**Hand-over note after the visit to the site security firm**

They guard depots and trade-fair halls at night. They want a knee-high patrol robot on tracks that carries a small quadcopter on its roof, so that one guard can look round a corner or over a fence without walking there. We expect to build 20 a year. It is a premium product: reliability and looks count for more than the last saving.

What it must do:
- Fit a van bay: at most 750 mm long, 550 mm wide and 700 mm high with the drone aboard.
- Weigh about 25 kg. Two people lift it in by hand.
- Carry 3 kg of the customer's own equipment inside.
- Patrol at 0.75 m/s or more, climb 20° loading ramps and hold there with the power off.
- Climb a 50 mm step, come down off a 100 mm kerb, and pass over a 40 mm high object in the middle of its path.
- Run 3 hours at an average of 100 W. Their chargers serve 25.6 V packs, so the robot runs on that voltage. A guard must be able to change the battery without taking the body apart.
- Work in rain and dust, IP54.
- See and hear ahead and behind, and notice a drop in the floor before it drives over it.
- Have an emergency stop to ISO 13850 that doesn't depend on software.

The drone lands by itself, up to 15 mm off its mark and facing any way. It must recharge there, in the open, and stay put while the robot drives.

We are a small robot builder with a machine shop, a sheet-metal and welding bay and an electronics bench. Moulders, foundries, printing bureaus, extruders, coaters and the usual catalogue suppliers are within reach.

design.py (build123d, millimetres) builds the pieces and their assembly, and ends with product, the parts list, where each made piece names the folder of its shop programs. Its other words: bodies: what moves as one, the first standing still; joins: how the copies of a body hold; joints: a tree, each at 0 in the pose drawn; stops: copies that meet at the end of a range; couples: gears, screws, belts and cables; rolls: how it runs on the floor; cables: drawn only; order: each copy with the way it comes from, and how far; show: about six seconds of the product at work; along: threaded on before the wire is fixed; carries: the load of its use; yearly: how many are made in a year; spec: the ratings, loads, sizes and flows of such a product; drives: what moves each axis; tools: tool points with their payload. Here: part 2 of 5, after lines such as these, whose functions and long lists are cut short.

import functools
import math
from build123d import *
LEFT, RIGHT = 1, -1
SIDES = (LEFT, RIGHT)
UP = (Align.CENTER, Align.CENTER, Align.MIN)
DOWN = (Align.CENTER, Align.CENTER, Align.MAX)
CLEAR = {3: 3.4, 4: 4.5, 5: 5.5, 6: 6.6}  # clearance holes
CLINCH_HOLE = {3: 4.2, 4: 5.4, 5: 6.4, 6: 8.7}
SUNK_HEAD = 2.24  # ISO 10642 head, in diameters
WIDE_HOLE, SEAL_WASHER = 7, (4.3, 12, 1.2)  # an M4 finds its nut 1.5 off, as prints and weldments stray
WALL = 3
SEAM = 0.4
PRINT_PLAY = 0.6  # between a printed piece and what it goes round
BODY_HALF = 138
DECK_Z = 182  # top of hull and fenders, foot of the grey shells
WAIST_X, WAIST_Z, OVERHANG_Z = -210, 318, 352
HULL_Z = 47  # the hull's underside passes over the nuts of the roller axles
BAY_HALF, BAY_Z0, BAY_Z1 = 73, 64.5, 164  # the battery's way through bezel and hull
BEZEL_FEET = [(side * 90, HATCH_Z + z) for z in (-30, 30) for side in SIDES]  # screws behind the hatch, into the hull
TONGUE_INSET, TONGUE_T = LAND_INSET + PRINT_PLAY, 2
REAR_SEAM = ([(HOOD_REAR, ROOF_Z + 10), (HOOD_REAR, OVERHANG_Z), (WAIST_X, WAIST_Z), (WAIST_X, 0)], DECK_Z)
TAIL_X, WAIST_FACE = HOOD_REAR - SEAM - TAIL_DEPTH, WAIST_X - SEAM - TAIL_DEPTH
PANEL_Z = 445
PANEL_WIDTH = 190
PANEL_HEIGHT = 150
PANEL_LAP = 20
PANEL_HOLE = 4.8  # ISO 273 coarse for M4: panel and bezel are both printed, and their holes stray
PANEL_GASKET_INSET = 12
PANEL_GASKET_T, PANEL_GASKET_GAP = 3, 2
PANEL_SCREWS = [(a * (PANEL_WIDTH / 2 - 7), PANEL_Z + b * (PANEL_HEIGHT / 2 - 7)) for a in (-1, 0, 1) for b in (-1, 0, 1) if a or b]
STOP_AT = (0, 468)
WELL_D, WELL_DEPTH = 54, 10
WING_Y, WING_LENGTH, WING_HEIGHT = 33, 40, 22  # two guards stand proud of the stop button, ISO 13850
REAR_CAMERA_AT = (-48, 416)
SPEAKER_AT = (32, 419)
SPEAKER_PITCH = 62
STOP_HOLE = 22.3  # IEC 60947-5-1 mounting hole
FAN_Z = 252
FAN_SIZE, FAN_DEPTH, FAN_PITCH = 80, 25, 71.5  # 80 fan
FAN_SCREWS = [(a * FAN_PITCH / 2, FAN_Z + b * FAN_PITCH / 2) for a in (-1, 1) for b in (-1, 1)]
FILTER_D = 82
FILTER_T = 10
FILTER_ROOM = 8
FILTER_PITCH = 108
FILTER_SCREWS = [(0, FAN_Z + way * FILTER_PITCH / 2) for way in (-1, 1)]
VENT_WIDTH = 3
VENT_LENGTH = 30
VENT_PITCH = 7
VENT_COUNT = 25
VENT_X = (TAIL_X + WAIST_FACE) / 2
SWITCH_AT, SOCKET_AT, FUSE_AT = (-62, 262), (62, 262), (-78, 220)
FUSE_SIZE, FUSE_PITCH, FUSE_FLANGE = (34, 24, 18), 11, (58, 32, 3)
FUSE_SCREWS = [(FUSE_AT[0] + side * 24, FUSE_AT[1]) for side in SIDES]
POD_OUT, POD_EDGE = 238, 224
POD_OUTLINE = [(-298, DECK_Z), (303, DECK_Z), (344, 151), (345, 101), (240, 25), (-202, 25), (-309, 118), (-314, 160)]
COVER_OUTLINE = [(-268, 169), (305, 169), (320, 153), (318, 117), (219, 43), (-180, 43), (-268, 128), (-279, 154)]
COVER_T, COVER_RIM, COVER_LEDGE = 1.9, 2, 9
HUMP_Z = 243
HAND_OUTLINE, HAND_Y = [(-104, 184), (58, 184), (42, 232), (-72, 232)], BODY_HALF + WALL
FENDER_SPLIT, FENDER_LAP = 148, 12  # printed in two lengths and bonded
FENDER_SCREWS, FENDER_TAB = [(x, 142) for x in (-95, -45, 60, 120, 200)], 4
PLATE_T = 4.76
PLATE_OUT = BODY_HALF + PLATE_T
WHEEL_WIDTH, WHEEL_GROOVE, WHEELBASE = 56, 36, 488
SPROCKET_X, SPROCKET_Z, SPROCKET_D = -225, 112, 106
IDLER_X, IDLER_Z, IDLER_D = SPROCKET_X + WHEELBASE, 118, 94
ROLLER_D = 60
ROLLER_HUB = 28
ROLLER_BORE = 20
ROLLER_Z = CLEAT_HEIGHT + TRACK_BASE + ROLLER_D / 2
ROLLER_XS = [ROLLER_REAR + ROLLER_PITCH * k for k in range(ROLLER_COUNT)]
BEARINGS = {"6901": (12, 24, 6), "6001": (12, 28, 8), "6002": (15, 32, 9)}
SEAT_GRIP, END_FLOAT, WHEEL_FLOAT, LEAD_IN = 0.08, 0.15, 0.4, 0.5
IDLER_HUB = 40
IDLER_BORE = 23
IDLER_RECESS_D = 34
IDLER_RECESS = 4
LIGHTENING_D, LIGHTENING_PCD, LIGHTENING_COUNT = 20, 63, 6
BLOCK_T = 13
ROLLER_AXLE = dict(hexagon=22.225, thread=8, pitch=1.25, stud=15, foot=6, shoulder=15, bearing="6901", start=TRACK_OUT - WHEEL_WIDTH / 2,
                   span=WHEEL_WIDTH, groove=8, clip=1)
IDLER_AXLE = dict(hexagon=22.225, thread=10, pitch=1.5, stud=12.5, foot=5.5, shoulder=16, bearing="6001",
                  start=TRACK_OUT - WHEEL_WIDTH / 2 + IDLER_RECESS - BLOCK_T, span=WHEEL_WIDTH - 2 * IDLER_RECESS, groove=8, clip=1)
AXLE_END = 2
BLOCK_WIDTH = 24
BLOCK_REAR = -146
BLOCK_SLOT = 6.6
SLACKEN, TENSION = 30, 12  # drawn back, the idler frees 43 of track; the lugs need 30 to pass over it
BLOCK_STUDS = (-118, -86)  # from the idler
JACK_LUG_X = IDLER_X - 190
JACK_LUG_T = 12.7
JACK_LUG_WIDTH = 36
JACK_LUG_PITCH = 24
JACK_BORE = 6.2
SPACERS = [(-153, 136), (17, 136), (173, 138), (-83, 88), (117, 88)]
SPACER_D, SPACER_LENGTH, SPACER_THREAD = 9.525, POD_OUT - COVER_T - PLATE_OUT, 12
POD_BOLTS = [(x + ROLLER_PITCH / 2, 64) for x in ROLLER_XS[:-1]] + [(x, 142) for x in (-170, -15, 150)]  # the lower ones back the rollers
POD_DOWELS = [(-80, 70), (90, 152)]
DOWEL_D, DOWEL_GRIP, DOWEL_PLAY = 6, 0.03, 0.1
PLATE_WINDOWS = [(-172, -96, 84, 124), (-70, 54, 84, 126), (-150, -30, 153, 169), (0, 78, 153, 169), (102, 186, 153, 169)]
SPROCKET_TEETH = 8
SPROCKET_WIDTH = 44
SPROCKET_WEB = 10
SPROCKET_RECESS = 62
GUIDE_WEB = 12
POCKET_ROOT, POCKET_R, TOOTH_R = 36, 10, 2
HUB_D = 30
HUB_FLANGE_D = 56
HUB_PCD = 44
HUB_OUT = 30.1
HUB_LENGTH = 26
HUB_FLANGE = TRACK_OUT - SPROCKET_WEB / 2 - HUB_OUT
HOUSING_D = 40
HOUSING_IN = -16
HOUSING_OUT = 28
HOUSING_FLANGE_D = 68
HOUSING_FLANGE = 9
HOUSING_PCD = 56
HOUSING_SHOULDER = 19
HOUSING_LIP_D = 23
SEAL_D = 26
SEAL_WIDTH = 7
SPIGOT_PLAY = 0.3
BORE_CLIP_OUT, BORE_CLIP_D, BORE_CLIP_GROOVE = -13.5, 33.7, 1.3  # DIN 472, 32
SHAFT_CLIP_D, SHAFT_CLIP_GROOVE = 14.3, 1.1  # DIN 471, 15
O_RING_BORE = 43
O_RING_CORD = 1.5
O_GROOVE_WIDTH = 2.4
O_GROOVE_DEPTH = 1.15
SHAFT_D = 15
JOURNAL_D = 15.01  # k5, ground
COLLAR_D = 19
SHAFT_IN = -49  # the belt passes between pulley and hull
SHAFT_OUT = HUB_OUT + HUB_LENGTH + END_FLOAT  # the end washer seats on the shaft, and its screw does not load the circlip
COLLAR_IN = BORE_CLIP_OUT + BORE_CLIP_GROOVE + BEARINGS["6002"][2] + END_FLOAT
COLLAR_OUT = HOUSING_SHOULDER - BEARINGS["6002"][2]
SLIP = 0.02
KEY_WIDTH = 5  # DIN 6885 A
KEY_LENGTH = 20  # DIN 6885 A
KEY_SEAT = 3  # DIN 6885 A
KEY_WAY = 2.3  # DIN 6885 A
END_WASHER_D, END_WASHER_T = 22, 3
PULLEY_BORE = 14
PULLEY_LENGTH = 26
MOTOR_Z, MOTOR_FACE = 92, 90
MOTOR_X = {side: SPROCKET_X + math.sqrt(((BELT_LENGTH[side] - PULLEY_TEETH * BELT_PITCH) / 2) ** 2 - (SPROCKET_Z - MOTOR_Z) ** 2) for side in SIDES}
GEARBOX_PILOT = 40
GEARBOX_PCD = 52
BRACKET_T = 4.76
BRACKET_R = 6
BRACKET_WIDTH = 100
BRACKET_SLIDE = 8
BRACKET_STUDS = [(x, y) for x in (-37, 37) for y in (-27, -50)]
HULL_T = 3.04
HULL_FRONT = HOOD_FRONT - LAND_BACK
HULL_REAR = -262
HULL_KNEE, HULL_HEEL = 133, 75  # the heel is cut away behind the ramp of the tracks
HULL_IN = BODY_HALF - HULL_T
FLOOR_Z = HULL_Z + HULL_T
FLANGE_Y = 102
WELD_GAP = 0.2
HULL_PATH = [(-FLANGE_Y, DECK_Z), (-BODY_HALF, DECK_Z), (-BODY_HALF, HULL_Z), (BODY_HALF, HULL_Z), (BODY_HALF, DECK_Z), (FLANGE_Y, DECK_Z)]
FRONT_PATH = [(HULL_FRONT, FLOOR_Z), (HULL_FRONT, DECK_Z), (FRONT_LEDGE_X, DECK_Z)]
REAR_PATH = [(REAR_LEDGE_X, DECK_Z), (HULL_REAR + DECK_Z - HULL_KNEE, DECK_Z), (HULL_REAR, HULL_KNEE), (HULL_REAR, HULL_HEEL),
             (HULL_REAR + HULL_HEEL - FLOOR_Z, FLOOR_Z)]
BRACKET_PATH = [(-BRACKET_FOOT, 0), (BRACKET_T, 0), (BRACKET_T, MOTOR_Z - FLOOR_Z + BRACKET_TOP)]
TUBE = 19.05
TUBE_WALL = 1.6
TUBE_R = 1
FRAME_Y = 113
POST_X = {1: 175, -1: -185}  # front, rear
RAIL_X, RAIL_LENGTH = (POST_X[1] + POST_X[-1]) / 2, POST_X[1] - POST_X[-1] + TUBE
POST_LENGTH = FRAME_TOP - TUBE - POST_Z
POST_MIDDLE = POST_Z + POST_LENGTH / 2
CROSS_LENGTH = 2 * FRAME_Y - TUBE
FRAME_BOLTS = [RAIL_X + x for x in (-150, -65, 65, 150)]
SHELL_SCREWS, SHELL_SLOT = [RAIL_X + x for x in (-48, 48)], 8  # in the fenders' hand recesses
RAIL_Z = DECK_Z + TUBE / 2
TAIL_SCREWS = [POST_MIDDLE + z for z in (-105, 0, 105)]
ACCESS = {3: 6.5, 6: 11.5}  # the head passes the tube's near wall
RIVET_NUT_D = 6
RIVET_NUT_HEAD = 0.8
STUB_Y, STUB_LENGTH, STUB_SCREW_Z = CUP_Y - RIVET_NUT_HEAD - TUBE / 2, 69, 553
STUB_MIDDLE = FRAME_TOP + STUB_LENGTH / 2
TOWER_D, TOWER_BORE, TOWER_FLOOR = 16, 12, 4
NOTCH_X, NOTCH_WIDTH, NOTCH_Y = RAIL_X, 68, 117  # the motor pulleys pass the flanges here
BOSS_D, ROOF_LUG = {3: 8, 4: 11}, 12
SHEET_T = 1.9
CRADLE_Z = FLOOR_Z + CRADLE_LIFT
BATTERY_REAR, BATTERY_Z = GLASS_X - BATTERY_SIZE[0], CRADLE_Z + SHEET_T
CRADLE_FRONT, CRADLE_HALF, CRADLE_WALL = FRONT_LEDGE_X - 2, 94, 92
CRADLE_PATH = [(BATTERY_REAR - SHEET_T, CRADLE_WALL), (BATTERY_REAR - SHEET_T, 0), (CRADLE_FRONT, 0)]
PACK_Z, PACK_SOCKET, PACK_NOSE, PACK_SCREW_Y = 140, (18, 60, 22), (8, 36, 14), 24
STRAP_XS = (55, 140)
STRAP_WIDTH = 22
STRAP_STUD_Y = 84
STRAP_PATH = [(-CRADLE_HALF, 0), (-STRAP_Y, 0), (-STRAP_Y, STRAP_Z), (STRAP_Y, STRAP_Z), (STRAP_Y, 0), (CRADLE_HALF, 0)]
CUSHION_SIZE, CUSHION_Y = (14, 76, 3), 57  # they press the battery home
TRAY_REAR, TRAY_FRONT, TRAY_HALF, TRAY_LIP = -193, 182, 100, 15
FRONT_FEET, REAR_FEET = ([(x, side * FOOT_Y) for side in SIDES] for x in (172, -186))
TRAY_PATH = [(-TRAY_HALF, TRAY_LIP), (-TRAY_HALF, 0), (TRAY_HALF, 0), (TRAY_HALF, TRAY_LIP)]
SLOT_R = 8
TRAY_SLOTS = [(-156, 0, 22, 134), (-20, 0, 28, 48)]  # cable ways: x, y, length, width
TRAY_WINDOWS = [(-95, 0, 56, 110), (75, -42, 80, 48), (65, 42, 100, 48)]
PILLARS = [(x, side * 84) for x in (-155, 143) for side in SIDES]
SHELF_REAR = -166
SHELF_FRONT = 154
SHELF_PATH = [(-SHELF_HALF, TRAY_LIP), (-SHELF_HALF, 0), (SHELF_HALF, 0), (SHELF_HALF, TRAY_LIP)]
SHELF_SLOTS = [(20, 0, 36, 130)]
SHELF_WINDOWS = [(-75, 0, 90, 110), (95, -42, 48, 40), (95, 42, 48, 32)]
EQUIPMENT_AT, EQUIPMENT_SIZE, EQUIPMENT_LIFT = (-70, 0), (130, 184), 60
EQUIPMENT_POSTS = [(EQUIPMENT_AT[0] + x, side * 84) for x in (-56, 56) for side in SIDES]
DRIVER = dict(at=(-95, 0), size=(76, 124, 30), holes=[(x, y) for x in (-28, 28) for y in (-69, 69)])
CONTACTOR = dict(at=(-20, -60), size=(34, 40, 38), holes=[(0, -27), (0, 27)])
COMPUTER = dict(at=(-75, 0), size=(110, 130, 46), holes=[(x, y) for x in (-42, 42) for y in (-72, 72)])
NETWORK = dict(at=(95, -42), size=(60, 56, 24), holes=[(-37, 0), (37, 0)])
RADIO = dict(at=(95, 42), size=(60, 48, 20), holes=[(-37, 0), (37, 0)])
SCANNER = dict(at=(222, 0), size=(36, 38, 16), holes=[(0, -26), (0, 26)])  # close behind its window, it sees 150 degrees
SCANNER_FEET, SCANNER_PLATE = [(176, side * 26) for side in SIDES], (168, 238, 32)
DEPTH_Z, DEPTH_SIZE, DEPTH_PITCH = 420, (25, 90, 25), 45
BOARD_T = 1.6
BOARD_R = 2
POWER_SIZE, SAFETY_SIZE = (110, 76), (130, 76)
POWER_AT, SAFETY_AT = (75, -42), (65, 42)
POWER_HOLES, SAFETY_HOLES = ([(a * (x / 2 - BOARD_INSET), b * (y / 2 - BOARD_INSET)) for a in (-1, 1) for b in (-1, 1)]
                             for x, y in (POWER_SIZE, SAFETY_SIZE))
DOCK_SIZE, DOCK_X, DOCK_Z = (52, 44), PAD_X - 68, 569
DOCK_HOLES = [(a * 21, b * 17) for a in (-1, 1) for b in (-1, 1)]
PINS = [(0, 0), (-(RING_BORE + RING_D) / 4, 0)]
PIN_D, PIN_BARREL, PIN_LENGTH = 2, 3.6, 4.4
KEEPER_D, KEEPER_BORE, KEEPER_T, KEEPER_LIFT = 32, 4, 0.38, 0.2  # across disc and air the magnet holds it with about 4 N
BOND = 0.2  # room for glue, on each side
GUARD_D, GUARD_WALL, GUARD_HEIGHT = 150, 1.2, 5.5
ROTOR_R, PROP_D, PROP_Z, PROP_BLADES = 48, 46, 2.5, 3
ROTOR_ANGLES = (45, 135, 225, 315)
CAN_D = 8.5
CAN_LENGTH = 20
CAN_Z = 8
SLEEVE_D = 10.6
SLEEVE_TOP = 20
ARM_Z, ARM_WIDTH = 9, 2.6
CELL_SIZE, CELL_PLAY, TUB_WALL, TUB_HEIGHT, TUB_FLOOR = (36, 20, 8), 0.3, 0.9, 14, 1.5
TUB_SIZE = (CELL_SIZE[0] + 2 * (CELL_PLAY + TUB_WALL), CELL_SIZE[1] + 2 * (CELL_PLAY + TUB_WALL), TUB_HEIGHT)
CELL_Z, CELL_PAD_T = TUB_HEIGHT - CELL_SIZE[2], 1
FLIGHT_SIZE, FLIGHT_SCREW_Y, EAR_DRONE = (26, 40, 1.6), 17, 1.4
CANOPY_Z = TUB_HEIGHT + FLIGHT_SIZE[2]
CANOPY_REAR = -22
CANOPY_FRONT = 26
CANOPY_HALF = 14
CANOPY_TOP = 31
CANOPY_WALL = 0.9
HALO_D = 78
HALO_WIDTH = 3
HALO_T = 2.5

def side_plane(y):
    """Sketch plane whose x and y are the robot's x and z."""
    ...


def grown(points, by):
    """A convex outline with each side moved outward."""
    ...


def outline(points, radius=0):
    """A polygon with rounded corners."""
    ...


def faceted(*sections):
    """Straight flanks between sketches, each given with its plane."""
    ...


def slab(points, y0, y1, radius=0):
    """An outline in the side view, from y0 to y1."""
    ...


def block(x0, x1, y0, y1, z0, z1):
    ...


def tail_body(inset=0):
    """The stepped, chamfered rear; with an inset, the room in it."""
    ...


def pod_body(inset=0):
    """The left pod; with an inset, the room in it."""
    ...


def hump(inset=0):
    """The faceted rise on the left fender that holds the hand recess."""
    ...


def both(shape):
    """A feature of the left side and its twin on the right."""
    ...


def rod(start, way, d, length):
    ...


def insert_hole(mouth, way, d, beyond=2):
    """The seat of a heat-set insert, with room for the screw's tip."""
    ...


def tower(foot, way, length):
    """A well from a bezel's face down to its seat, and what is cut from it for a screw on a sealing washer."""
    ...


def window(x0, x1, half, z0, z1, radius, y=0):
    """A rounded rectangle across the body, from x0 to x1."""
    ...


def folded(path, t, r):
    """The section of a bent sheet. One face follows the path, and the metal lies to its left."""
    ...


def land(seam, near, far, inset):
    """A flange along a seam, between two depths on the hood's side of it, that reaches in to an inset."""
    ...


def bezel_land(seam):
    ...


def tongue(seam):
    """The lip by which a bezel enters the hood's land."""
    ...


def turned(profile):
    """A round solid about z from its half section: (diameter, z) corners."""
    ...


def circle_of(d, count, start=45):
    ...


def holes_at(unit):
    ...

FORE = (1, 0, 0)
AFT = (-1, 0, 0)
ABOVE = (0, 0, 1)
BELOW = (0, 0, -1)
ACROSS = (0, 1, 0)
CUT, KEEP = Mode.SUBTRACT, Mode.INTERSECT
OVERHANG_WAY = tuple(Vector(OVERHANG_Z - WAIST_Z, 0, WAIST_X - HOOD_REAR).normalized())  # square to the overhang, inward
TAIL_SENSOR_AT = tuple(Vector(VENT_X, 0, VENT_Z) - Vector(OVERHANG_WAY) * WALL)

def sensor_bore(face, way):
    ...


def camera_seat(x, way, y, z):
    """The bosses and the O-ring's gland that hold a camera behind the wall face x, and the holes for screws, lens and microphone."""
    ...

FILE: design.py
def make_rear_bezel():
    seat, ledge, rebate = POST_X[-1] - TUBE / 2 - RIVET_NUT_HEAD, TAIL_X + 2 * WALL + PANEL_GASKET_GAP, PANEL_GASKET_INSET - PRINT_PLAY
    low, high, half = PANEL_Z - PANEL_HEIGHT / 2, PANEL_Z + PANEL_HEIGHT / 2, PANEL_WIDTH / 2
    with BuildPart() as bezel:
        add(tail_body())
        add(tail_body(WALL) - bezel_land(REAR_SEAM), mode=CUT)
        add(land(REAR_SEAM, -SEAM, 1, TONGUE_INSET + TONGUE_T), mode=CUT)
        add(tongue(REAR_SEAM))
        for side in SIDES:
            for z in TAIL_SCREWS:
                face = WAIST_FACE + (TAIL_X - WAIST_FACE) * min(1, max(0, (z - WAIST_Z) / (OVERHANG_Z - WAIST_Z)))
                foot = (seat, side * FRAME_Y, z)
                well, holes = tower(foot, AFT, seat - TAIL_X)
                add([well & tail_body(), rod(foot, AFT, TOWER_D, seat - face - 16)])
                add(holes, mode=CUT)
        add(window(TAIL_X + 1, ledge, half + WALL, low - WALL, high + WALL, 9))
        add(window(TAIL_X, TAIL_X + WALL, half + PRINT_PLAY, low - PRINT_PLAY, high + PRINT_PLAY, 6), mode=CUT)
        add(window(TAIL_X, ledge, half - PANEL_LAP, low + PANEL_LAP, high - PANEL_LAP, 4), mode=CUT)
        for x, screws in ((TAIL_X + WALL, PANEL_SCREWS), (WAIST_FACE, FILTER_SCREWS + FUSE_SCREWS)):
            for y, z in screws:
                add(rod((x, y, z), FORE, BOSS_D[4], 12))
                add(insert_hole((x, y, z), FORE, 4), mode=CUT)
        add(window(TAIL_X, TAIL_X + WALL + PANEL_GASKET_GAP, half - rebate, low + rebate, high - rebate, 6), mode=CUT)
        add([rod((WAIST_FACE, y, z), FORE, CLEAR[5], WALL) for y, z in FAN_SCREWS], mode=CUT)
        add([rod((WAIST_FACE, *at), FORE, d, WALL) for at, d in (((0, FAN_Z), FAN_SIZE - 6), (SWITCH_AT, 12.3), (SOCKET_AT, 16.3))], mode=CUT)
        add(window(WAIST_FACE, WAIST_FACE + WALL, FUSE_SIZE[0] / 2 + PRINT_PLAY, FUSE_AT[1] - FUSE_SIZE[1] / 2 - PRINT_PLAY,
                   FUSE_AT[1] + FUSE_SIZE[1] / 2 + PRINT_PLAY, 1, FUSE_AT[0]), mode=CUT)
        with BuildSketch(Plane.XY.offset(WAIST_Z)), Locations((VENT_X, 0)):  # the cooling air leaves under the overhang, out of the rain
            with GridLocations(1, VENT_PITCH, 1, VENT_COUNT):
                SlotOverall(VENT_LENGTH, VENT_WIDTH)
            Rectangle(VENT_LENGTH + 2, 3 * VENT_PITCH, mode=CUT)
        extrude(amount=OVERHANG_Z - WAIST_Z, mode=CUT)
        add(sensor_bore(TAIL_SENSOR_AT, OVERHANG_WAY), mode=CUT)
    return bezel.part


def make_service_panel():
    inner = TAIL_X + WALL
    bosses, holes = camera_seat(inner, 1, *REAR_CAMERA_AT)
    with BuildPart() as panel:
        add(window(TAIL_X, inner, PANEL_WIDTH / 2, PANEL_Z - PANEL_HEIGHT / 2, PANEL_Z + PANEL_HEIGHT / 2, 6))
        add(bosses + [rod((TAIL_X, *STOP_AT), FORE, WELL_D + 2 * WALL, WELL_DEPTH + WALL)])
        add(holes + [rod((TAIL_X, *STOP_AT), FORE, WELL_D, WELL_DEPTH), rod((TAIL_X, *STOP_AT), FORE, STOP_HOLE, WELL_DEPTH + WALL)], mode=CUT)
        add(both(slab([(TAIL_X - out, STOP_AT[1] + up * WING_LENGTH) for out, up in ((-1, -0.5), (-1, 0.5), (WING_HEIGHT, 0.3), (WING_HEIGHT, -0.3))],
                      WING_Y, WING_Y + 5)))
        for side in SIDES:
            add(rod((inner, SPEAKER_AT[0] + side * SPEAKER_PITCH / 2, SPEAKER_AT[1]), FORE, BOSS_D[3], 5))
            add(insert_hole((inner + 5, SPEAKER_AT[0] + side * SPEAKER_PITCH / 2, SPEAKER_AT[1]), AFT, 3, 1), mode=CUT)
        with BuildSketch(Plane.YZ.offset(TAIL_X)):
            with Locations(PANEL_SCREWS):
                Circle(PANEL_HOLE / 2)
            with Locations(SPEAKER_AT), GridLocations(1, 5, 1, 7):
                SlotOverall(28, 2)
        extrude(amount=WALL, mode=CUT)
    return panel.part


def make_filter_cover():
    size = FAN_SIZE + 12
    with BuildPart() as cover:
        with BuildSketch():
            RectangleRounded(size, size, 8)
        extrude(amount=FILTER_ROOM + 2)
        with BuildSketch():
            SlotOverall(FILTER_PITCH + 12, 16, rotation=90)
            with GridLocations(1, FILTER_PITCH, 1, 2):
                Circle(CLEAR[4] / 2, mode=CUT)
        extrude(amount=WALL)
        with BuildSketch():
            Circle(FILTER_D / 2)
            with GridLocations(FAN_PITCH, FAN_PITCH, 2, 2):
                Circle(6)
        extrude(amount=FILTER_ROOM, mode=CUT)
        with BuildSketch():
            with GridLocations(1, 7, 1, 11):
                Rectangle(FILTER_D, 4)
            Circle(FILTER_D / 2 - 3, mode=KEEP)
        extrude(amount=FILTER_ROOM + 2, mode=CUT)
    return cover.part


def make_filter():
    with BuildPart() as foam:
        Cylinder(FILTER_D / 2, FILTER_T, align=UP)
    return foam.part


@functools.cache
def fender():
    """The whole left fender, open below and toward the side plate."""
    nose, tail = POD_OUTLINE[3], POD_OUTLINE[6]
    hollow = HAND_OUTLINE[:2] + [(x, HUMP_Z - WALL) for x, z in HAND_OUTLINE[2:]]  # the fingers hook up behind the hump's face
    with BuildPart() as room:
        add(hump(WALL))
        add(slab(grown(hollow, WALL), HAND_Y - WALL, POD_EDGE), mode=CUT)
    with BuildPart() as body:
        add([pod_body(), hump()])
        add([pod_body(WALL), room.part], mode=CUT)
        add(slab(HAND_OUTLINE, HAND_Y, POD_EDGE, 6), mode=CUT)
        add(block(HAND_OUTLINE[3][0], HAND_OUTLINE[2][0], HAND_Y, POD_EDGE, HUMP_Z - 20, HUMP_Z) & hump(WALL), mode=CUT)
        add([rod((x, BODY_HALF, RAIL_Z), ACROSS, SEAL_WASHER[1] + 2, WALL) for x in SHELL_SCREWS], mode=CUT)
        add(slab([(tail[0] - 20, tail[1] + 4), (nose[0] + 20, nose[1] + 4), (nose[0] + 20, 0), (tail[0] - 20, 0)], BODY_HALF - 1, POD_EDGE - 2),
            mode=CUT)
        add(slab(grown(COVER_OUTLINE, PRINT_PLAY), POD_OUT - COVER_T, POD_OUT + 1, 6), mode=CUT)
        add(slab(grown(COVER_OUTLINE, -COVER_LEDGE), POD_EDGE, POD_OUT, 6), mode=CUT)
        for x, z in FENDER_SCREWS:  # tabs that lie on the side plate
            add(slab([(x - 7, z - 6), (x + 7, z - 6), (x + 16, DECK_Z - 1), (x - 16, DECK_Z - 1)], PLATE_OUT, PLATE_OUT + FENDER_TAB))
            add(rod((x, PLATE_OUT, z), (0, 1, 0), CLEAR[4], FENDER_TAB), mode=CUT)
    return body.part


def fender_nose():
    """What lies ahead of the fender's half lap."""
    return block(FENDER_SPLIT + FENDER_LAP, 400, 0, 300, 0, 300) + block(FENDER_SPLIT, FENDER_SPLIT + FENDER_LAP, 0, POD_EDGE - 4, DECK_Z - WALL / 2,
            300)


def make_left_fender():
    with BuildPart() as piece:
        add(fender())
        add(fender_nose(), mode=CUT)
    return piece.part


def make_left_fender_nose():
    with BuildPart() as piece:
        add(fender())
        add(fender_nose(), mode=KEEP)
    return piece.part


def make_right_fender():
    with BuildPart() as piece:
        add(mirror(make_left_fender(), Plane.XZ, mode=Mode.PRIVATE))
    return piece.part


def make_right_fender_nose():
    with BuildPart() as piece:
        add(mirror(make_left_fender_nose(), Plane.XZ, mode=Mode.PRIVATE))
    return piece.part


def make_pod_cover():
    with BuildPart() as cover:
        with BuildSketch():
            add(outline(COVER_OUTLINE, 6))
            with Locations(SPACERS):
                Circle(CLEAR[4] / 2, mode=CUT)
        extrude(amount=COVER_T)
    return cover.part


# ---------------------------------------------------------------- Hull, frame and trays

FRAME_NUTS = [(x, side * FRAME_Y) for side in SIDES for x in FRAME_BOLTS]


def bracket_studs(side):
    return [(MOTOR_X[side] + side * x, side * (MOTOR_FACE + y)) for x, y in BRACKET_STUDS]


STRAP_STUDS = [(x, side * STRAP_STUD_Y) for x in STRAP_XS for side in SIDES]


def make_hull():
    shoulder = DECK_Z - 2 * HULL_T
    corner, bilge = HULL_REAR + shoulder - HULL_KNEE, HULL_Z + 2 * HULL_T
    heel = HULL_REAR + HULL_HEEL - bilge
    with BuildPart() as hull:
        extrude(Plane.YZ.offset(HULL_REAR) * folded(HULL_PATH, HULL_T, HULL_T), amount=HULL_FRONT - HULL_REAR, dir=FORE)
        add(slab([(HULL_REAR, HULL_KNEE), (corner, shoulder), (corner, DECK_Z), (HULL_REAR, DECK_Z)], -BODY_HALF, BODY_HALF), mode=CUT)
        add(slab([(HULL_REAR, HULL_HEEL), (heel, bilge), (heel, HULL_Z), (HULL_REAR, HULL_Z)], -BODY_HALF, BODY_HALF), mode=CUT)
        with BuildSketch(Plane.XY.offset(DECK_Z)), Locations((NOTCH_X, 0)):
            RectangleRounded(NOTCH_WIDTH, 2 * NOTCH_Y, 10)
        extrude(amount=-HULL_T, mode=CUT)
        walls = [(at, CLINCH_HOLE[6]) for at in POD_BOLTS] + [(at, DOWEL_D - DOWEL_GRIP) for at in POD_DOWELS]
        walls.append(((SPROCKET_X, SPROCKET_Z), HOUSING_D + 1))
        add([rod((x, -BODY_HALF, z), (0, 1, 0), d, 2 * BODY_HALF) for (x, z), d in walls], mode=CUT)
        add([rod((x, y, DECK_Z), BELOW, CLINCH_HOLE[6], HULL_T) for x, y in FRAME_NUTS], mode=CUT)
        add([rod((x, y, HULL_Z), ABOVE, 5, HULL_T) for x, y in bracket_studs(LEFT) + bracket_studs(RIGHT) + STRAP_STUDS], mode=CUT)
    return hull.part


def end_plate(path, shoulder, inner, wing, feet):
    """A plate welded into an end of the hull. Past the shoulder, a plane square to the sheet, it narrows to pass between the flanges.
    Two wings (where each begins, its height) close the corners under the flanges; inner: the way from the shoulder's origin into the sheet."""
    foot, above = (path[:2] if path[0][1] == FLOOR_Z else path[:-3:-1])
    rise = Vector(above[0] - foot[0], 0, above[1] - foot[1]).normalized()
    with BuildPart() as tab:
        extrude(Plane.YZ * outline([(wing[0], 0), (HULL_IN, 0), (HULL_IN - HULL_T, wing[1]), wing]), amount=HULL_T, dir=inner)
    with BuildPart() as plate:
        extrude(side_plane(-HULL_IN) * folded(path, HULL_T, HULL_T), amount=2 * HULL_IN, dir=ACROSS)
        add(both(shoulder * block(-100, 100, FLANGE_Y - WELD_GAP, HULL_IN, 0, 100)), mode=CUT)
        add(both(shoulder * tab.part))
        with BuildSketch(Plane((foot[0], 0, FLOOR_Z), ACROSS, Vector(ACROSS).cross(rise))):  # room for the hull's bends
            Polygon((HULL_IN - HULL_T, 0), (HULL_IN, 0), (HULL_IN, HULL_T / rise.Z), align=None)
            mirror(about=Plane.YZ)
        extrude(amount=2 * HULL_T, both=True, mode=CUT)
        add([rod((x, y, DECK_Z), BELOW, 4, HULL_T) for x, y in feet], mode=CUT)  # studs
    return plate.part


def make_hull_front():
    with BuildPart() as plate:
        add(end_plate(FRONT_PATH, Location((HULL_FRONT, 0, DECK_Z - 2 * HULL_T - 1)), AFT, (FLANGE_Y + HULL_T, HULL_T + 1 - WELD_GAP), FRONT_FEET))
        add([rod((x, y, DECK_Z), BELOW, CLINCH_HOLE[3], HULL_T) for x, y in SCANNER_FEET], mode=CUT)
        add([rod((HULL_FRONT, y, z), AFT, CLINCH_HOLE[4], HULL_T) for y, z in BEZEL_FEET], mode=CUT)
        add(window(HULL_FRONT - HULL_T, HULL_FRONT, BAY_HALF, BAY_Z0, BAY_Z1, 4), mode=CUT)
    return plate.part


def make_hull_rear():
    rise = DECK_Z - 2 * HULL_T - HULL_KNEE
    with BuildPart() as plate:
        add(end_plate(REAR_PATH, Location((HULL_REAR + rise, 0, HULL_KNEE + rise), (0, 45, 0)), FORE,
                      (FLANGE_Y - WELD_GAP, (HULL_T - WELD_GAP) * math.sqrt(2)), REAR_FEET))
    return plate.part


def tube(length, holes):
    """Square tube along z, from its middle. holes: (z, way, d), each in the wall that faces this way."""
    with BuildPart() as bar:
        with BuildSketch():
            RectangleRounded(TUBE, TUBE, TUBE_R)
            Rectangle(TUBE - 2 * TUBE_WALL, TUBE - 2 * TUBE_WALL, mode=CUT)
        extrude(amount=length / 2, both=True)
        for z, way, d in holes:
            add(rod((0, 0, z), way, d, TUBE), mode=CUT)
    return bar.part


def screwed(places, middle, way, d):
    """Screws that are driven along a way, pass the near wall and bear on the far one."""
    back = tuple(-v for v in way)
    return [one for z in places for one in ((z - middle, back, ACCESS[d]), (z - middle, way, CLEAR[d]))]


def riveted(places, middle, way):
    return [(z - middle, way, RIVET_NUT_D) for z in places]


TUBES = {
    "Bottom rail": (RAIL_LENGTH, screwed(FRAME_BOLTS, RAIL_X, AFT, 6) + riveted(SHELL_SCREWS, RAIL_X, ACROSS)),
    "Front post": (POST_LENGTH, []),
    "Rear post": (POST_LENGTH, riveted(TAIL_SCREWS, POST_MIDDLE, FORE)),
    "Top rail": (RAIL_LENGTH, []),
    "Cross bar": (CROSS_LENGTH, []),
    "Camera bar": (CROSS_LENGTH, screwed((-DEPTH_PITCH / 2, DEPTH_PITCH / 2), 0, FORE, 3)),
    "Grip stub": (STUB_LENGTH, riveted([STUB_SCREW_Z], STUB_MIDDLE, FORE)),
}


def make_bottom_rail():
    return tube(*TUBES["Bottom rail"])


def make_front_post():
    return tube(*TUBES["Front post"])


def make_rear_post():
    return tube(*TUBES["Rear post"])


def make_top_rail():
    return tube(*TUBES["Top rail"])


def make_cross_bar():
    return tube(*TUBES["Cross bar"])


def make_camera_bar():
    return tube(*TUBES["Camera bar"])


def make_grip_stub():
    return tube(*TUBES["Grip stub"])


def make_motor_bracket():
    """Origin: on the hull floor, under the middle of the gearbox's face."""
    axis = MOTOR_Z - FLOOR_Z
    with BuildPart() as bracket:
        extrude(Plane.YZ * folded(BRACKET_PATH, BRACKET_T, BRACKET_R), amount=BRACKET_WIDTH / 2, both=True)
        with BuildSketch(Plane.XZ), Locations((0, axis)):
            Circle((GEARBOX_PILOT + SPIGOT_PLAY) / 2)
            with Locations(circle_of(GEARBOX_PCD, 4)):
                Circle(CLEAR[5] / 2)
        extrude(amount=-BRACKET_T, mode=CUT)
        with BuildSketch(), Locations(BRACKET_STUDS):
            SlotCenterToCenter(BRACKET_SLIDE, CLEAR[5])
        extrude(amount=BRACKET_T, mode=CUT)
    return bracket.part


def make_cradle():
    """The battery slides along its floor and stops at its rear wall, which carries the socket."""
    wall, socket = BATTERY_REAR - SHEET_T, PACK_Z - CRADLE_Z
    with BuildPart() as cradle:
        extrude(Plane.XZ * folded(CRADLE_PATH, SHEET_T, SHEET_T), amount=CRADLE_HALF, both=True)
        with BuildSketch():
            with Locations(STRAP_STUDS):
                Circle(CLEAR[5] / 2)
            with Locations(((BATTERY_REAR + CRADLE_FRONT) / 2, 0)):
                RectangleRounded(100, 104, 10)
        extrude(amount=SHEET_T, mode=CUT)
        with BuildSketch(Plane.YZ.offset(wall)):
            Polygon((CRADLE_HALF, 14), (CRADLE_HALF, CRADLE_WALL), (PACK_SOCKET[1] / 2 + 4, CRADLE_WALL), align=None)
            mirror(about=Plane.YZ)
            with Locations((0, socket)):
                Rectangle(PACK_NOSE[1] + 1, PACK_NOSE[2] + 1)
                with GridLocations(2 * PACK_SCREW_Y, 1, 2, 1):
                    Circle(CLEAR[4] / 2)
            with Locations((0, socket / 2)):
                RectangleRounded(70, 36, 8)
        extrude(amount=SHEET_T, mode=CUT)
    return cradle.part


def make_strap():
    with BuildPart() as strap:
        extrude(Plane.YZ * folded(STRAP_PATH, SHEET_T, SHEET_T), amount=STRAP_WIDTH / 2, both=True)
        add([rod((0, side * STRAP_STUD_Y, 0), ABOVE, CLEAR[5], SHEET_T) for side in SIDES], mode=CUT)
    return strap.part


def make_cushion():
    with BuildPart() as cushion:
        with BuildSketch():
            RectangleRounded(*CUSHION_SIZE[:2], 2)
        extrude(amount=CUSHION_SIZE[2])
    return cushion.part


def make_scanner_plate():
    rear, front, half = SCANNER_PLATE
    with BuildPart() as plate:
        with BuildSketch():
            with Locations(((rear + front) / 2, 0)):
                RectangleRounded(front - rear, 2 * half, 4)
            for places, d in ((SCANNER_FEET, CLEAR[3]), (holes_at(SCANNER), CLINCH_HOLE[3])):
                with Locations(places):
                    Circle(d / 2, mode=CUT)
        extrude(amount=SHEET_T)
    return plate.part


BOARD_SCREWS = [(at[0] + x, at[1] + y) for at, holes in ((POWER_AT, POWER_HOLES), (SAFETY_AT, SAFETY_HOLES)) for x, y in holes]
TRAY_NUTS = [at for unit in (DRIVER, CONTACTOR) for at in holes_at(unit)]
SHELF_NUTS = [at for unit in (COMPUTER, NETWORK, RADIO) for at in holes_at(unit)]


def channel(path, rear, front, openings, holes):
    """A sheet with a lip along each side. holes: (places, diameter)."""
    with BuildPart() as sheet:
        extrude(Plane.YZ.offset(rear) * folded(path, SHEET_T, SHEET_T), amount=front - rear, dir=FORE)
        with BuildSketch():
            for x, y, length, width in openings:
                with Locations((x, y)):
                    RectangleRounded(length, width, SLOT_R)
            for places, d in holes:
                with Locations(places):
                    Circle(d / 2)
        extrude(amount=SHEET_T, mode=CUT)
    return sheet.part


def make_tray():
    return channel(TRAY_PATH, TRAY_REAR, TRAY_FRONT, TRAY_SLOTS + TRAY_WINDOWS,
                   ((TRAY_NUTS, CLINCH_HOLE[4]), (BOARD_SCREWS, CLINCH_HOLE[3]), (PILLARS, CLEAR[4]), (FRONT_FEET + REAR_FEET, CLEAR[5])))


def make_shelf():
    return channel(SHELF_PATH, SHELF_REAR, SHELF_FRONT, SHELF_SLOTS + SHELF_WINDOWS,
                   ((SHELF_NUTS, CLINCH_HOLE[4]), (PILLARS + EQUIPMENT_POSTS, CLEAR[4])))


def make_equipment_plate():
    """Origin: the middle of its underside."""
    with BuildPart() as plate:
        with BuildSketch():
            RectangleRounded(*EQUIPMENT_SIZE, 4)
            with Locations([(x - EQUIPMENT_AT[0], y) for x, y in EQUIPMENT_POSTS]):
                Circle(CLEAR[4] / 2, mode=CUT)
            with GridLocations(30, 70, 4, 2):
                SlotOverall(50, CLEAR[4], rotation=90, mode=CUT)
        extrude(amount=SHEET_T)
    return plate.part


def bare_board(size, holes):
    with BuildPart() as board:
        with BuildSketch():
            RectangleRounded(*size, BOARD_R)
            with Locations(holes):
                Circle(3.2 / 2, mode=CUT)
        extrude(amount=BOARD_T)
    return board.part


def make_power_board():
    return bare_board(POWER_SIZE, POWER_HOLES)


def make_safety_board():
    return bare_board(SAFETY_SIZE, SAFETY_HOLES)


def make_dock_board():
    return bare_board(DOCK_SIZE, DOCK_HOLES)


# ---------------------------------------------------------------- Running gear, with z outward

PLATE_OUTLINE = [(x, ROLLER_Z - 12 if z < ROLLER_Z else z) for x, z in grown(POD_OUTLINE, -WALL - PRINT_PLAY)]
HOUSING_SCREWS = [(SPROCKET_X + x, SPROCKET_Z + z) for x, z in circle_of(HOUSING_PCD, 4)]
LUG_SCREWS = [(JACK_LUG_X, IDLER_Z + way * JACK_LUG_PITCH / 2) for way in (-1, 1)]
PLATE_STUDS = [(IDLER_X + x, IDLER_Z) for x in BLOCK_STUDS]
PLATE_REAMED = [*[((x, ROLLER_Z), ROLLER_AXLE["thread"] + 0.1) for x in ROLLER_XS], *[(at, DOWEL_D + DOWEL_PLAY) for at in POD_DOWELS],
                *[(at, 6 - SLIP) for at in PLATE_STUDS]]
PLATE_SUNK = [(at, 5) for at in HOUSING_SCREWS + LUG_SCREWS] + [(at, 4) for at in SPACERS]

def side_plate(side):
    """Its x and y are the robot's x and z. The countersinks are on the hull's side."""
    face, way = (PLATE_T, -1) if side == LEFT else (0, 1)
    plain = [(at, CLEAR[6]) for at in POD_BOLTS] + [(at, 4) for at in FENDER_SCREWS] + [((SPROCKET_X, SPROCKET_Z), HOUSING_D + SPIGOT_PLAY)]
    with BuildPart() as plate:
        with BuildSketch():
            add(outline(PLATE_OUTLINE, 9))
            for x0, x1, z0, z1 in PLATE_WINDOWS:
                with Locations(((x0 + x1) / 2, (z0 + z1) / 2)):
                    RectangleRounded(x1 - x0, z1 - z0, 7, mode=CUT)
            for at, d in plain + PLATE_REAMED + [(at, CLEAR[d]) for at, d in PLATE_SUNK]:
                with Locations(at):
                    Circle(d / 2, mode=CUT)
        extrude(amount=PLATE_T)
        add([Solid.make_cone(SUNK_HEAD * d / 2, 0, SUNK_HEAD * d / 2, Plane((*at, face), z_dir=(0, 0, way))) for at, d in PLATE_SUNK], mode=CUT)
    return plate.part


def make_left_plate():
    return side_plate(LEFT)


def make_right_plate():
    return side_plate(RIGHT)


def axle_profile(size):
    """From the stud's tip to the journal's end; z = 0 is the foot's seat."""
    bore, thread, c = BEARINGS[size["bearing"]][0] - SLIP, size["thread"], LEAD_IN
    groove = size["start"] + size["span"] + WHEEL_FLOAT
    far, relief, corner = groove + size["clip"] + 0.05, thread - 1.5 * size["pitch"], size["hexagon"] * 1.2
    stud = [(thread - 2, -size["stud"]), (thread, 1 - size["stud"]), (thread, -2.5), (relief, -2.5), (relief, 0), (corner, 0)]
    journal = [(corner, size["foot"]), (size["shoulder"], size["foot"]), (size["shoulder"], size["start"]), (bore, size["start"]), (bore, groove),
               (size["groove"], groove), (size["groove"], far), (bore, far), (bore, far + AXLE_END - c), (bore - 2 * c, far + AXLE_END)]
    return stud, journal


def axle(size):
    stud, journal = axle_profile(size)
    with BuildPart() as body:
        with BuildSketch():
            RegularPolygon(size["hexagon"] / 2, 6, major_radius=False)
        extrude(amount=100, both=True)
        add(turned([(0, stud[0][1]), *stud, *journal, (0, journal[-1][1])]), mode=KEEP)
    return body.part


def make_roller_axle():
    return axle(ROLLER_AXLE)


def make_idler_axle():
    return axle(IDLER_AXLE)


def wheel_bore(bearing, bore, recess_d=0, recess=0):
    """The inside of one half of a wheel, from its face to the middle."""
    _, seat, width = BEARINGS[bearing]
    seat, face = seat - SEAT_GRIP, WHEEL_WIDTH / 2 - recess
    mouth = [(recess_d, face + recess), (recess_d, face)] if recess else []
    return mouth + [(seat + 2 * LEAD_IN, face), (seat, face - LEAD_IN), (seat, face - width), (bore, face - width)]


def wheel(d, hub, bore):
    """Two discs that carry the track, with its lugs running between them."""
    half = [(hub, WHEEL_GROOVE / 2), (d, WHEEL_GROOVE / 2), (d, WHEEL_WIDTH / 2 - 1), (d - 2, WHEEL_WIDTH / 2), *bore]
    return turned(half + [(d, -z) for d, z in half[::-1]])


ROLLER_INSIDE = wheel_bore(ROLLER_AXLE["bearing"], ROLLER_BORE)
IDLER_INSIDE = wheel_bore("6001", IDLER_BORE, IDLER_RECESS_D, IDLER_RECESS)


def make_roller():
    return wheel(ROLLER_D, ROLLER_HUB, ROLLER_INSIDE)


def make_idler():
    with BuildPart() as idler:
        add(wheel(IDLER_D, IDLER_HUB, IDLER_INSIDE))
        with BuildSketch(), PolarLocations(LIGHTENING_PCD / 2, LIGHTENING_COUNT):
            Circle(LIGHTENING_D / 2)
        extrude(amount=WHEEL_WIDTH, both=True, mode=CUT)
    return idler.part


def pocket_corners(inset=0):
    """One side of a lug's pocket along +x: where its flank leaves the round root, and where the tooth's round corner begins and ends."""
    half, rim = POCKET_R - inset, SPROCKET_D / 2
    lean = math.asin((POCKET_R + TOOTH_R) / (rim - TOOTH_R))
    return (POCKET_ROOT + POCKET_R, half), ((rim - TOOTH_R) * math.cos(lean), half), ((rim + inset) * math.cos(lean), (rim + inset) * math.sin(lean))


SPROCKET_INSIDE = [(SPROCKET_RECESS, SPROCKET_WIDTH / 2), (SPROCKET_RECESS, SPROCKET_WEB / 2), (HUB_D + 2 * LEAD_IN, SPROCKET_WEB / 2),
                   (HUB_D, SPROCKET_WEB / 2 - LEAD_IN)]


def make_sprocket():
    half = [(SPROCKET_D, SPROCKET_WIDTH / 2 - 1), (SPROCKET_D - 2, SPROCKET_WIDTH / 2), *SPROCKET_INSIDE]
    root, flank, mouth = pocket_corners()
    with BuildSketch() as pocket:
        with BuildLine():
            RadiusArc((POCKET_ROOT, 0), root, POCKET_R)
            Line(root, flank)
            RadiusArc(flank, mouth, -TOOTH_R)
            Polyline(mouth, (SPROCKET_D, mouth[1]), (SPROCKET_D, 0))
            mirror(about=Plane.XZ)
        make_face()
    with BuildPart() as sprocket:
        add(turned(half + [(d, -z) for d, z in half[::-1]]))
        for way in (1, -1):
            with BuildSketch(Plane.XY.offset(way * GUIDE_WEB / 2)), PolarLocations(0, SPROCKET_TEETH):
                add(pocket.sketch)
            extrude(amount=SPROCKET_WIDTH, dir=(0, 0, way), mode=CUT)
        add([rod((x, y, -SPROCKET_WEB), ABOVE, CLEAR[5], 2 * SPROCKET_WEB) for x, y in circle_of(HUB_PCD, 4)], mode=CUT)
    return sprocket.part


HUB_OUTSIDE = [(HUB_D - SLIP - 2 * LEAD_IN, HUB_LENGTH), (HUB_D - SLIP, HUB_LENGTH - LEAD_IN), (HUB_D - SLIP, HUB_FLANGE), (HUB_FLANGE_D, HUB_FLANGE),
               (HUB_FLANGE_D, 0)]


def make_hub():
    with BuildPart() as hub:
        add(turned([*HUB_OUTSIDE, (SHAFT_D + 0.6, 0), (SHAFT_D, 0.3), (SHAFT_D, HUB_LENGTH)]))
        add(block(0, SHAFT_D / 2 + KEY_WAY, -KEY_WIDTH / 2, KEY_WIDTH / 2, 0, HUB_LENGTH), mode=CUT)
        add([rod((x, y, 0), ABOVE, 5, HUB_FLANGE) for x, y in circle_of(HUB_PCD, 4)], mode=CUT)  # M5
    return hub.part


def make_end_washer():
    return turned([(CLEAR[6], 0), (END_WASHER_D, 0), (END_WASHER_D, END_WASHER_T - LEAD_IN), (END_WASHER_D - 2 * LEAD_IN, END_WASHER_T),
                   (CLEAR[6], END_WASHER_T)])


PULLEY_SHOULDER = SHAFT_IN + PULLEY_LENGTH
SHAFT_CLIP_OUT = HUB_OUT - SHAFT_CLIP_GROOVE
SHAFT_INNER = [(PULLEY_BORE - SLIP - 2 * LEAD_IN, SHAFT_IN), (PULLEY_BORE - SLIP, SHAFT_IN + LEAD_IN), (PULLEY_BORE - SLIP, PULLEY_SHOULDER),
               (JOURNAL_D, PULLEY_SHOULDER), (JOURNAL_D, COLLAR_IN), (COLLAR_D, COLLAR_IN)]
SHAFT_OUTER = [(COLLAR_D, COLLAR_OUT), (JOURNAL_D, COLLAR_OUT), (JOURNAL_D, SHAFT_CLIP_OUT), (SHAFT_CLIP_D, SHAFT_CLIP_OUT),
               (SHAFT_CLIP_D, HUB_OUT), (SHAFT_D - SLIP, HUB_OUT), (SHAFT_D - SLIP, SHAFT_OUT - LEAD_IN), (SHAFT_D - SLIP - 2 * LEAD_IN, SHAFT_OUT)]
SHAFT_KEYS = [(SHAFT_IN + PULLEY_LENGTH / 2, PULLEY_BORE), (HUB_OUT + HUB_LENGTH / 2, SHAFT_D)]
END_THREAD = 15


def key_seat(z, d):
    with BuildPart() as seat:
        with BuildSketch(Plane.YZ.offset(d / 2 - KEY_SEAT)), Locations((0, z)):
            SlotOverall(KEY_LENGTH, KEY_WIDTH, rotation=90)
        extrude(amount=KEY_WIDTH)
    return seat.part


def tapped(mouth, way, d, depth, pitch):
    """A blind thread, with its tap drill and the drill's point."""
    core, deep = d - pitch, depth + 3 * pitch
    return [rod(mouth, way, d, depth), rod(mouth, way, core, deep),
            Solid.make_cone(core / 2, 0, 0.3 * core, Plane(Vector(mouth) + Vector(way) * deep, z_dir=way))]


def make_drive_shaft():
    with BuildPart() as shaft:
        add(turned([(0, SHAFT_IN), *SHAFT_INNER, *SHAFT_OUTER, (0, SHAFT_OUT)]))
        add([key_seat(z, d) for z, d in SHAFT_KEYS], mode=CUT)
        add(tapped((0, 0, SHAFT_OUT), BELOW, 6, END_THREAD, 1), mode=CUT)
    return shaft.part


BEARING_SEAT = BEARINGS["6002"][1]
SEAL_OUT = HOUSING_OUT - SEAL_WIDTH - LEAD_IN
HOUSING_SPIGOT = [(HOUSING_D - 2, HOUSING_IN), (HOUSING_D, HOUSING_IN + 1), (HOUSING_D, 0), (HOUSING_FLANGE_D, 0), (HOUSING_FLANGE_D, HOUSING_FLANGE)]
HOUSING_NOSE = [(HOUSING_D, HOUSING_FLANGE), (HOUSING_D, HOUSING_OUT - 1), (HOUSING_D - 2, HOUSING_OUT)]
SEAL_BORE = [(SEAL_D + 2 * LEAD_IN, HOUSING_OUT), (SEAL_D, HOUSING_OUT - LEAD_IN), (SEAL_D, SEAL_OUT), (HOUSING_LIP_D, SEAL_OUT)]
BEARING_BORE = [(BEARING_SEAT + 2 * LEAD_IN, HOUSING_IN), (BEARING_SEAT, HOUSING_IN + LEAD_IN), (BEARING_SEAT, HOUSING_SHOULDER),
                (HOUSING_LIP_D, HOUSING_SHOULDER)]


def make_housing():
    with BuildPart() as housing:
        add(turned([*HOUSING_SPIGOT, *HOUSING_NOSE, *SEAL_BORE, *BEARING_BORE[::-1]]))
        add(rod((0, 0, BORE_CLIP_OUT), ABOVE, BORE_CLIP_D, BORE_CLIP_GROOVE), mode=CUT)
        with BuildSketch():
            Circle((O_RING_BORE + O_RING_CORD + O_GROOVE_WIDTH) / 2)
            Circle((O_RING_BORE + O_RING_CORD - O_GROOVE_WIDTH) / 2, mode=CUT)
        extrude(amount=O_GROOVE_DEPTH, mode=CUT)
        add([rod((x, y, 0), ABOVE, 5, HOUSING_FLANGE) for x, y in circle_of(HOUSING_PCD, 4)], mode=CUT)  # M5
    return housing.part


SLOT_ENDS = (BLOCK_STUDS[0] - TENSION + (BLOCK_SLOT - 6) / 2, BLOCK_STUDS[1] + SLACKEN - (BLOCK_SLOT - 6) / 2)


def make_tension_block():
    """Origin: the idler's axis. The slot's ends are the stops."""
    with BuildPart() as body:
        with BuildSketch():
            with Locations((BLOCK_REAR, 0)):
                Rectangle(-BLOCK_REAR, BLOCK_WIDTH, align=(Align.MIN, Align.CENTER))
            Circle(BLOCK_WIDTH / 2)
            Circle(IDLER_AXLE["thread"] / 2, mode=CUT)  # M10
            with Locations((sum(SLOT_ENDS) / 2, 0)):
                SlotCenterToCenter(SLOT_ENDS[1] - SLOT_ENDS[0], BLOCK_SLOT, mode=CUT)
        extrude(amount=BLOCK_T)
        add(rod((BLOCK_REAR, 0, BLOCK_T / 2), FORE, 6, SLOT_ENDS[0] - BLOCK_REAR), mode=CUT)  # M6
    return body.part


def make_jack_lug():
    with BuildPart() as lug:
        Box(JACK_LUG_T, JACK_LUG_WIDTH, JACK_LUG_T, align=UP)
        add([rod((0, way * JACK_LUG_PITCH / 2, 0), ABOVE, 5, JACK_LUG_T) for way in (-1, 1)], mode=CUT)  # M5
        add(rod((-JACK_LUG_T, 0, BLOCK_T / 2), FORE, JACK_BORE, 2 * JACK_LUG_T), mode=CUT)
    return lug.part


def make_spacer():
    c = LEAD_IN
    with BuildPart() as spacer:
        add(turned([(0, 0), (SPACER_D - 2 * c, 0), (SPACER_D, c), (SPACER_D, SPACER_LENGTH - c), (SPACER_D - 2 * c, SPACER_LENGTH),
                    (0, SPACER_LENGTH)]))
        add(tapped((0, 0, 0), ABOVE, 4, SPACER_THREAD, 0.7) + tapped((0, 0, SPACER_LENGTH), BELOW, 4, SPACER_THREAD, 0.7), mode=CUT)
    return spacer.part


# ---------------------------------------------------------------- Drone; z = 0 is the top of the pad

ROTORS = [(ROTOR_R * math.cos(math.radians(a)), ROTOR_R * math.sin(math.radians(a))) for a in ROTOR_ANGLES]


def make_drone_frame():
    length, width, height = TUB_SIZE
    guard, floor, tail = GUARD_D / 2 - GUARD_WALL, KEEPER_LIFT + KEEPER_T, PINS[1][0]
    with BuildPart() as frame:
        add(turned([(2 * guard, 0), (GUARD_D, 0), (GUARD_D, GUARD_HEIGHT), (2 * guard, GUARD_HEIGHT)]))
        add([block(-length / 2, length / 2, -width / 2, width / 2, floor, height), rod((0, 0, 0), ABOVE, KEEPER_D + 2.4, TUB_FLOOR)])
        for angle in ROTOR_ANGLES:
            arm = [block(0, guard + 1, -ARM_WIDTH / 2, ARM_WIDTH / 2, ARM_Z, height), block(guard, guard + 2.2, -1.5, 1.5, 0, height)]
            add([solid.rotate(Axis.Z, angle) for solid in arm])
        add([rod((x, y, ARM_Z), ABOVE, SLEEVE_D, SLEEVE_TOP - ARM_Z) for x, y in ROTORS])
        add([block(-1, 1, -FLIGHT_SCREW_Y, FLIGHT_SCREW_Y, height - 5, height), block(-13, 13, -width / 2 - 1, width / 2 + 1, height - 3, height)])
        add([rod((0, side * FLIGHT_SCREW_Y, height), BELOW, 4.6, 7) for side in SIDES])
        add(block(tail, -length / 2, -1, 1, floor, PIN_BARREL))  # the tail pin's boom
        add([rod((x, y, CAN_Z), ABOVE, CAN_D + BOND, CAN_LENGTH) for x, y in ROTORS], mode=CUT)
        add([rod((0, side * FLIGHT_SCREW_Y, height), BELOW, 1.7, 7) for side in SIDES], mode=CUT)
        with Locations((0, 0, height)):  # the cell's bay, with a ledge at each end and open sides
            Box(length - 2 * TUB_WALL, width - 2 * TUB_WALL, CELL_SIZE[2], align=DOWN, mode=CUT)
            Box(CELL_SIZE[0] - 2, width - 2 * TUB_WALL, height - TUB_FLOOR, align=DOWN, mode=CUT)
        add(slab([(-13, TUB_FLOOR + 1), (13, TUB_FLOOR + 1), (13, ARM_Z - 1), (-13, ARM_Z - 1)], -width / 2, width / 2, 1.5), mode=CUT)
        add([rod((x, y, floor), ABOVE, PIN_D + 2.4, PIN_BARREL - floor) for x, y in PINS])
        add([rod((0, 0, 0), ABOVE, KEEPER_D + BOND, floor)] + [rod((x, y, 0), ABOVE, PIN_D + BOND, PIN_BARREL) for x, y in PINS], mode=CUT)
    return frame.part


def make_cell_pad():
    """Keeps the cell's pouch off the middle pin"""
    with BuildPart() as pad:
        with BuildSketch():
            RectangleRounded(CELL_SIZE[0] - 5, CELL_SIZE[1] - 4, 1)
        extrude(amount=CELL_PAD_T)
    return pad.part


def make_drone_keeper():
    """The steel disc by which the pad's magnet holds the drone"""
    return make_ring(KEEPER_BORE, KEEPER_D, 0, KEEPER_T)


def canopy_body(inset=0):
    def plan(rear, front, half):
        return outline([(rear + inset, -half + 2 + inset), (front - inset, -half + inset), (front - inset, half - inset),
                        (rear + inset, half - 2 - inset)], 4 - inset)

    return faceted((Plane.XY.offset(CANOPY_Z), plan(CANOPY_REAR, CANOPY_FRONT, CANOPY_HALF)),
                   (Plane.XY.offset(CANOPY_TOP - 4), plan(CANOPY_REAR + 4, CANOPY_FRONT, CANOPY_HALF - 1)),
                   (Plane.XY.offset(CANOPY_TOP - inset), plan(CANOPY_REAR + 9, CANOPY_FRONT - 3, CANOPY_HALF - 3)))


EYE_Z = CANOPY_Z + 6.6
EYE_WIDTH = 17
EYE_HEIGHT = 11
EYE_DEPTH = 8
AERIAL_AT = (CANOPY_REAR + 6, 0, CANOPY_Z + 8)
AERIAL_WAY = (-math.cos(math.radians(5)), 0, math.sin(math.radians(5)))
AERIAL_D = 5
AERIAL_LENGTH = 32


def make_drone_canopy():
    halo = TUB_SIZE[2]  # the ring lies on the arms
    with BuildPart() as canopy:
        add(canopy_body())
        add(turned([(HALO_D - 2 * HALO_WIDTH, halo), (HALO_D, halo), (HALO_D, halo + HALO_T), (HALO_D - 2 * HALO_WIDTH, halo + HALO_T)]))
        add(block(-3, 3, -HALO_D / 2 + 1, HALO_D / 2 - 1, CANOPY_Z, CANOPY_Z + EAR_DRONE))
        add(rod(AERIAL_AT, AERIAL_WAY, AERIAL_D + 2.2, 8))
        add(canopy_body(CANOPY_WALL), mode=CUT)
        add(block(CANOPY_FRONT - EYE_DEPTH, CANOPY_FRONT - 0.5, -EYE_WIDTH / 2 - 1.1, EYE_WIDTH / 2 + 1.1, CANOPY_Z,
                  EYE_Z + EYE_HEIGHT / 2 + 1.1) & canopy_body())
        add(block(CANOPY_FRONT - EYE_DEPTH, CANOPY_FRONT + 1, -EYE_WIDTH / 2 - 0.1, EYE_WIDTH / 2 + 0.1, EYE_Z - EYE_HEIGHT / 2 - 0.1,
                  EYE_Z + EYE_HEIGHT / 2 + 0.1), mode=CUT)
        add(rod(AERIAL_AT, AERIAL_WAY, AERIAL_D + 0.2, 12), mode=CUT)
        add([rod((0, side * FLIGHT_SCREW_Y, CANOPY_Z), ABOVE, 2.4, EAR_DRONE) for side in SIDES], mode=CUT)
    return canopy.part


# ---------------------------------------------------------------- Standard parts

CAP_HEAD = {4: (7, 4), 5: (8.5, 5), 6: (10, 6)}  # ISO 4762
BUTTON_HEAD = {3: (5.7, 1.65), 4: (7.6, 2.2), 5: (9.5, 2.75), 6: (10.5, 3.3)}  # ISO 7380
HEX_KEY = {3: 2, 4: 2.5, 5: 3, 6: 4}
LOCK_NUT = {5: (8, 4.7, 6.2), 6: (10, 5.2, 7), 8: (13, 6.8, 9.2)}  # ISO 7040
WASHER = {5: (5.3, 10, 1), 6: (6.4, 12, 1.6)}  # ISO 7089
CLINCH = {3: (6.3, 1.5), 4: (7.9, 2), 6: (11, 4)}
E_CLIP = {8: (16, 1)}  # DIN 6799


def hexagon(across, z0, z1):
    with BuildPart() as prism:
        with BuildSketch(Plane.XY.offset(z0)):
            RegularPolygon(across / 2, 6, major_radius=False)
        extrude(amount=z1 - z0)
    return prism.part


def make_screw(standard, d, length):
    shank, key = [(0, -length), (0.8 * d, -length), (d, 0.1 * d - length)], HEX_KEY[d]
    if standard == "ISO4762":
        (across, top), key = CAP_HEAD[d], d - 1
        head = [(d, 0), (across, 0), (across, 0.9 * top), (0.9 * across, top)]
    elif standard == "ISO7380":
        across, top = BUTTON_HEAD[d]
        head = [(d, 0), (across, 0), (across, 0.15 * top), (0.9 * across, 0.4 * top), (0.7 * across, 0.75 * top), (0.5 * across, top)]
    else:
        top, head = 0, [(d, -(SUNK_HEAD - 1) * d / 2), (SUNK_HEAD * d, 0)]
    with BuildPart() as screw:
        add(turned([*shank, *head, (0, top)]))
        add(hexagon(key, top - 0.4 * d, top), mode=CUT)
    return screw.part


def make_hex_bolt(d, length):
    with BuildPart() as bolt:
        add([turned([(0, -length), (0.8 * d, -length), (d, 0.1 * d - length), (d, 0), (0, 0)]), hexagon(LOCK_NUT[d][0], 0, 2 * d / 3)])
    return bolt.part


def make_tapping_screw(d, length):
    with BuildPart() as screw:
        add(turned([(0, -length), (0.2 * d, -length), (d, 0.8 * d - length), (d, 0), (1.9 * d, 0), (1.9 * d, 0.48 * d), (1.27 * d, 0.83 * d),
                    (0, 0.83 * d)]))
        with BuildSketch(Plane.XY.offset(0.83 * d)):
            Rectangle(d, 0.2 * d)
            Rectangle(0.2 * d, d)
        extrude(amount=-0.4 * d, mode=CUT)
    return screw.part


def make_set_screw(d, length):
    with BuildPart() as screw:
        add(turned([(0, -length), (0.78 * d, -length), (d, 0.12 * d - length), (d, 0), (0, 0)]))
        add(hexagon(d / 2, -2, 0), mode=CUT)
    return screw.part


def make_ring(bore, outside, z0, z1):
    """Washers, inserts, standoffs and other plain rings."""
    return turned([(bore, z0), (outside, z0), (outside, z1), (bore, z1)])


def make_washer(d):
    return make_ring(*WASHER[d][:2], 0, WASHER[d][2])


def make_sealing_washer(size):
    return make_ring(*size[:2], 0, size[2])


def make_pin(d, length):
    return turned([(0, 0), (0.8 * d, 0), (d, 0.1 * d), (d, length - 0.1 * d), (0.8 * d, length), (0, length)])


def make_stud(d, length):
    return turned([(0, 0), (d, 0), (d, length - 0.6), (d - 1.2, length), (0, length)])


def make_lock_nut(d):
    across, height, top = LOCK_NUT[d]
    with BuildPart() as nut:
        add([hexagon(across, 0, height), turned([(0, height), (0.94 * across, height), (0.8 * across, top), (0, top)])])
        add(rod((0, 0, 0), ABOVE, d, top), mode=CUT)
    return nut.part


def make_panel_nut(d, across, height):
    with BuildPart() as nut:
        add(hexagon(across, 0, height))
        add(rod((0, 0, 0), ABOVE, d, height), mode=CUT)
    return nut.part


def make_equipment_post():
    """A hexagon spacer, tapped at each end."""
    with BuildPart() as post:
        add(hexagon(8, 0, EQUIPMENT_LIFT))
        add([rod((0, 0, 0), ABOVE, 4, 10), rod((0, 0, EQUIPMENT_LIFT), BELOW, 4, 10)], mode=CUT)
    return post.part


def make_clinch_nut(d):
    across, height = CLINCH[d]
    return turned([(d, -0.9), (CLINCH_HOLE[d], -0.9), (CLINCH_HOLE[d], 0), (across, 0), (across, height), (d, height)])


def make_blind_nut():
    """A clinch nut M6 with a closed end."""
    return turned([(6, -1.4), (CLINCH_HOLE[6], -1.4), (CLINCH_HOLE[6], 0), (11, 0), (11, 5), (7.8, 5), (7.8, 12.7), (0, 12.7), (0, 10), (6, 10)])
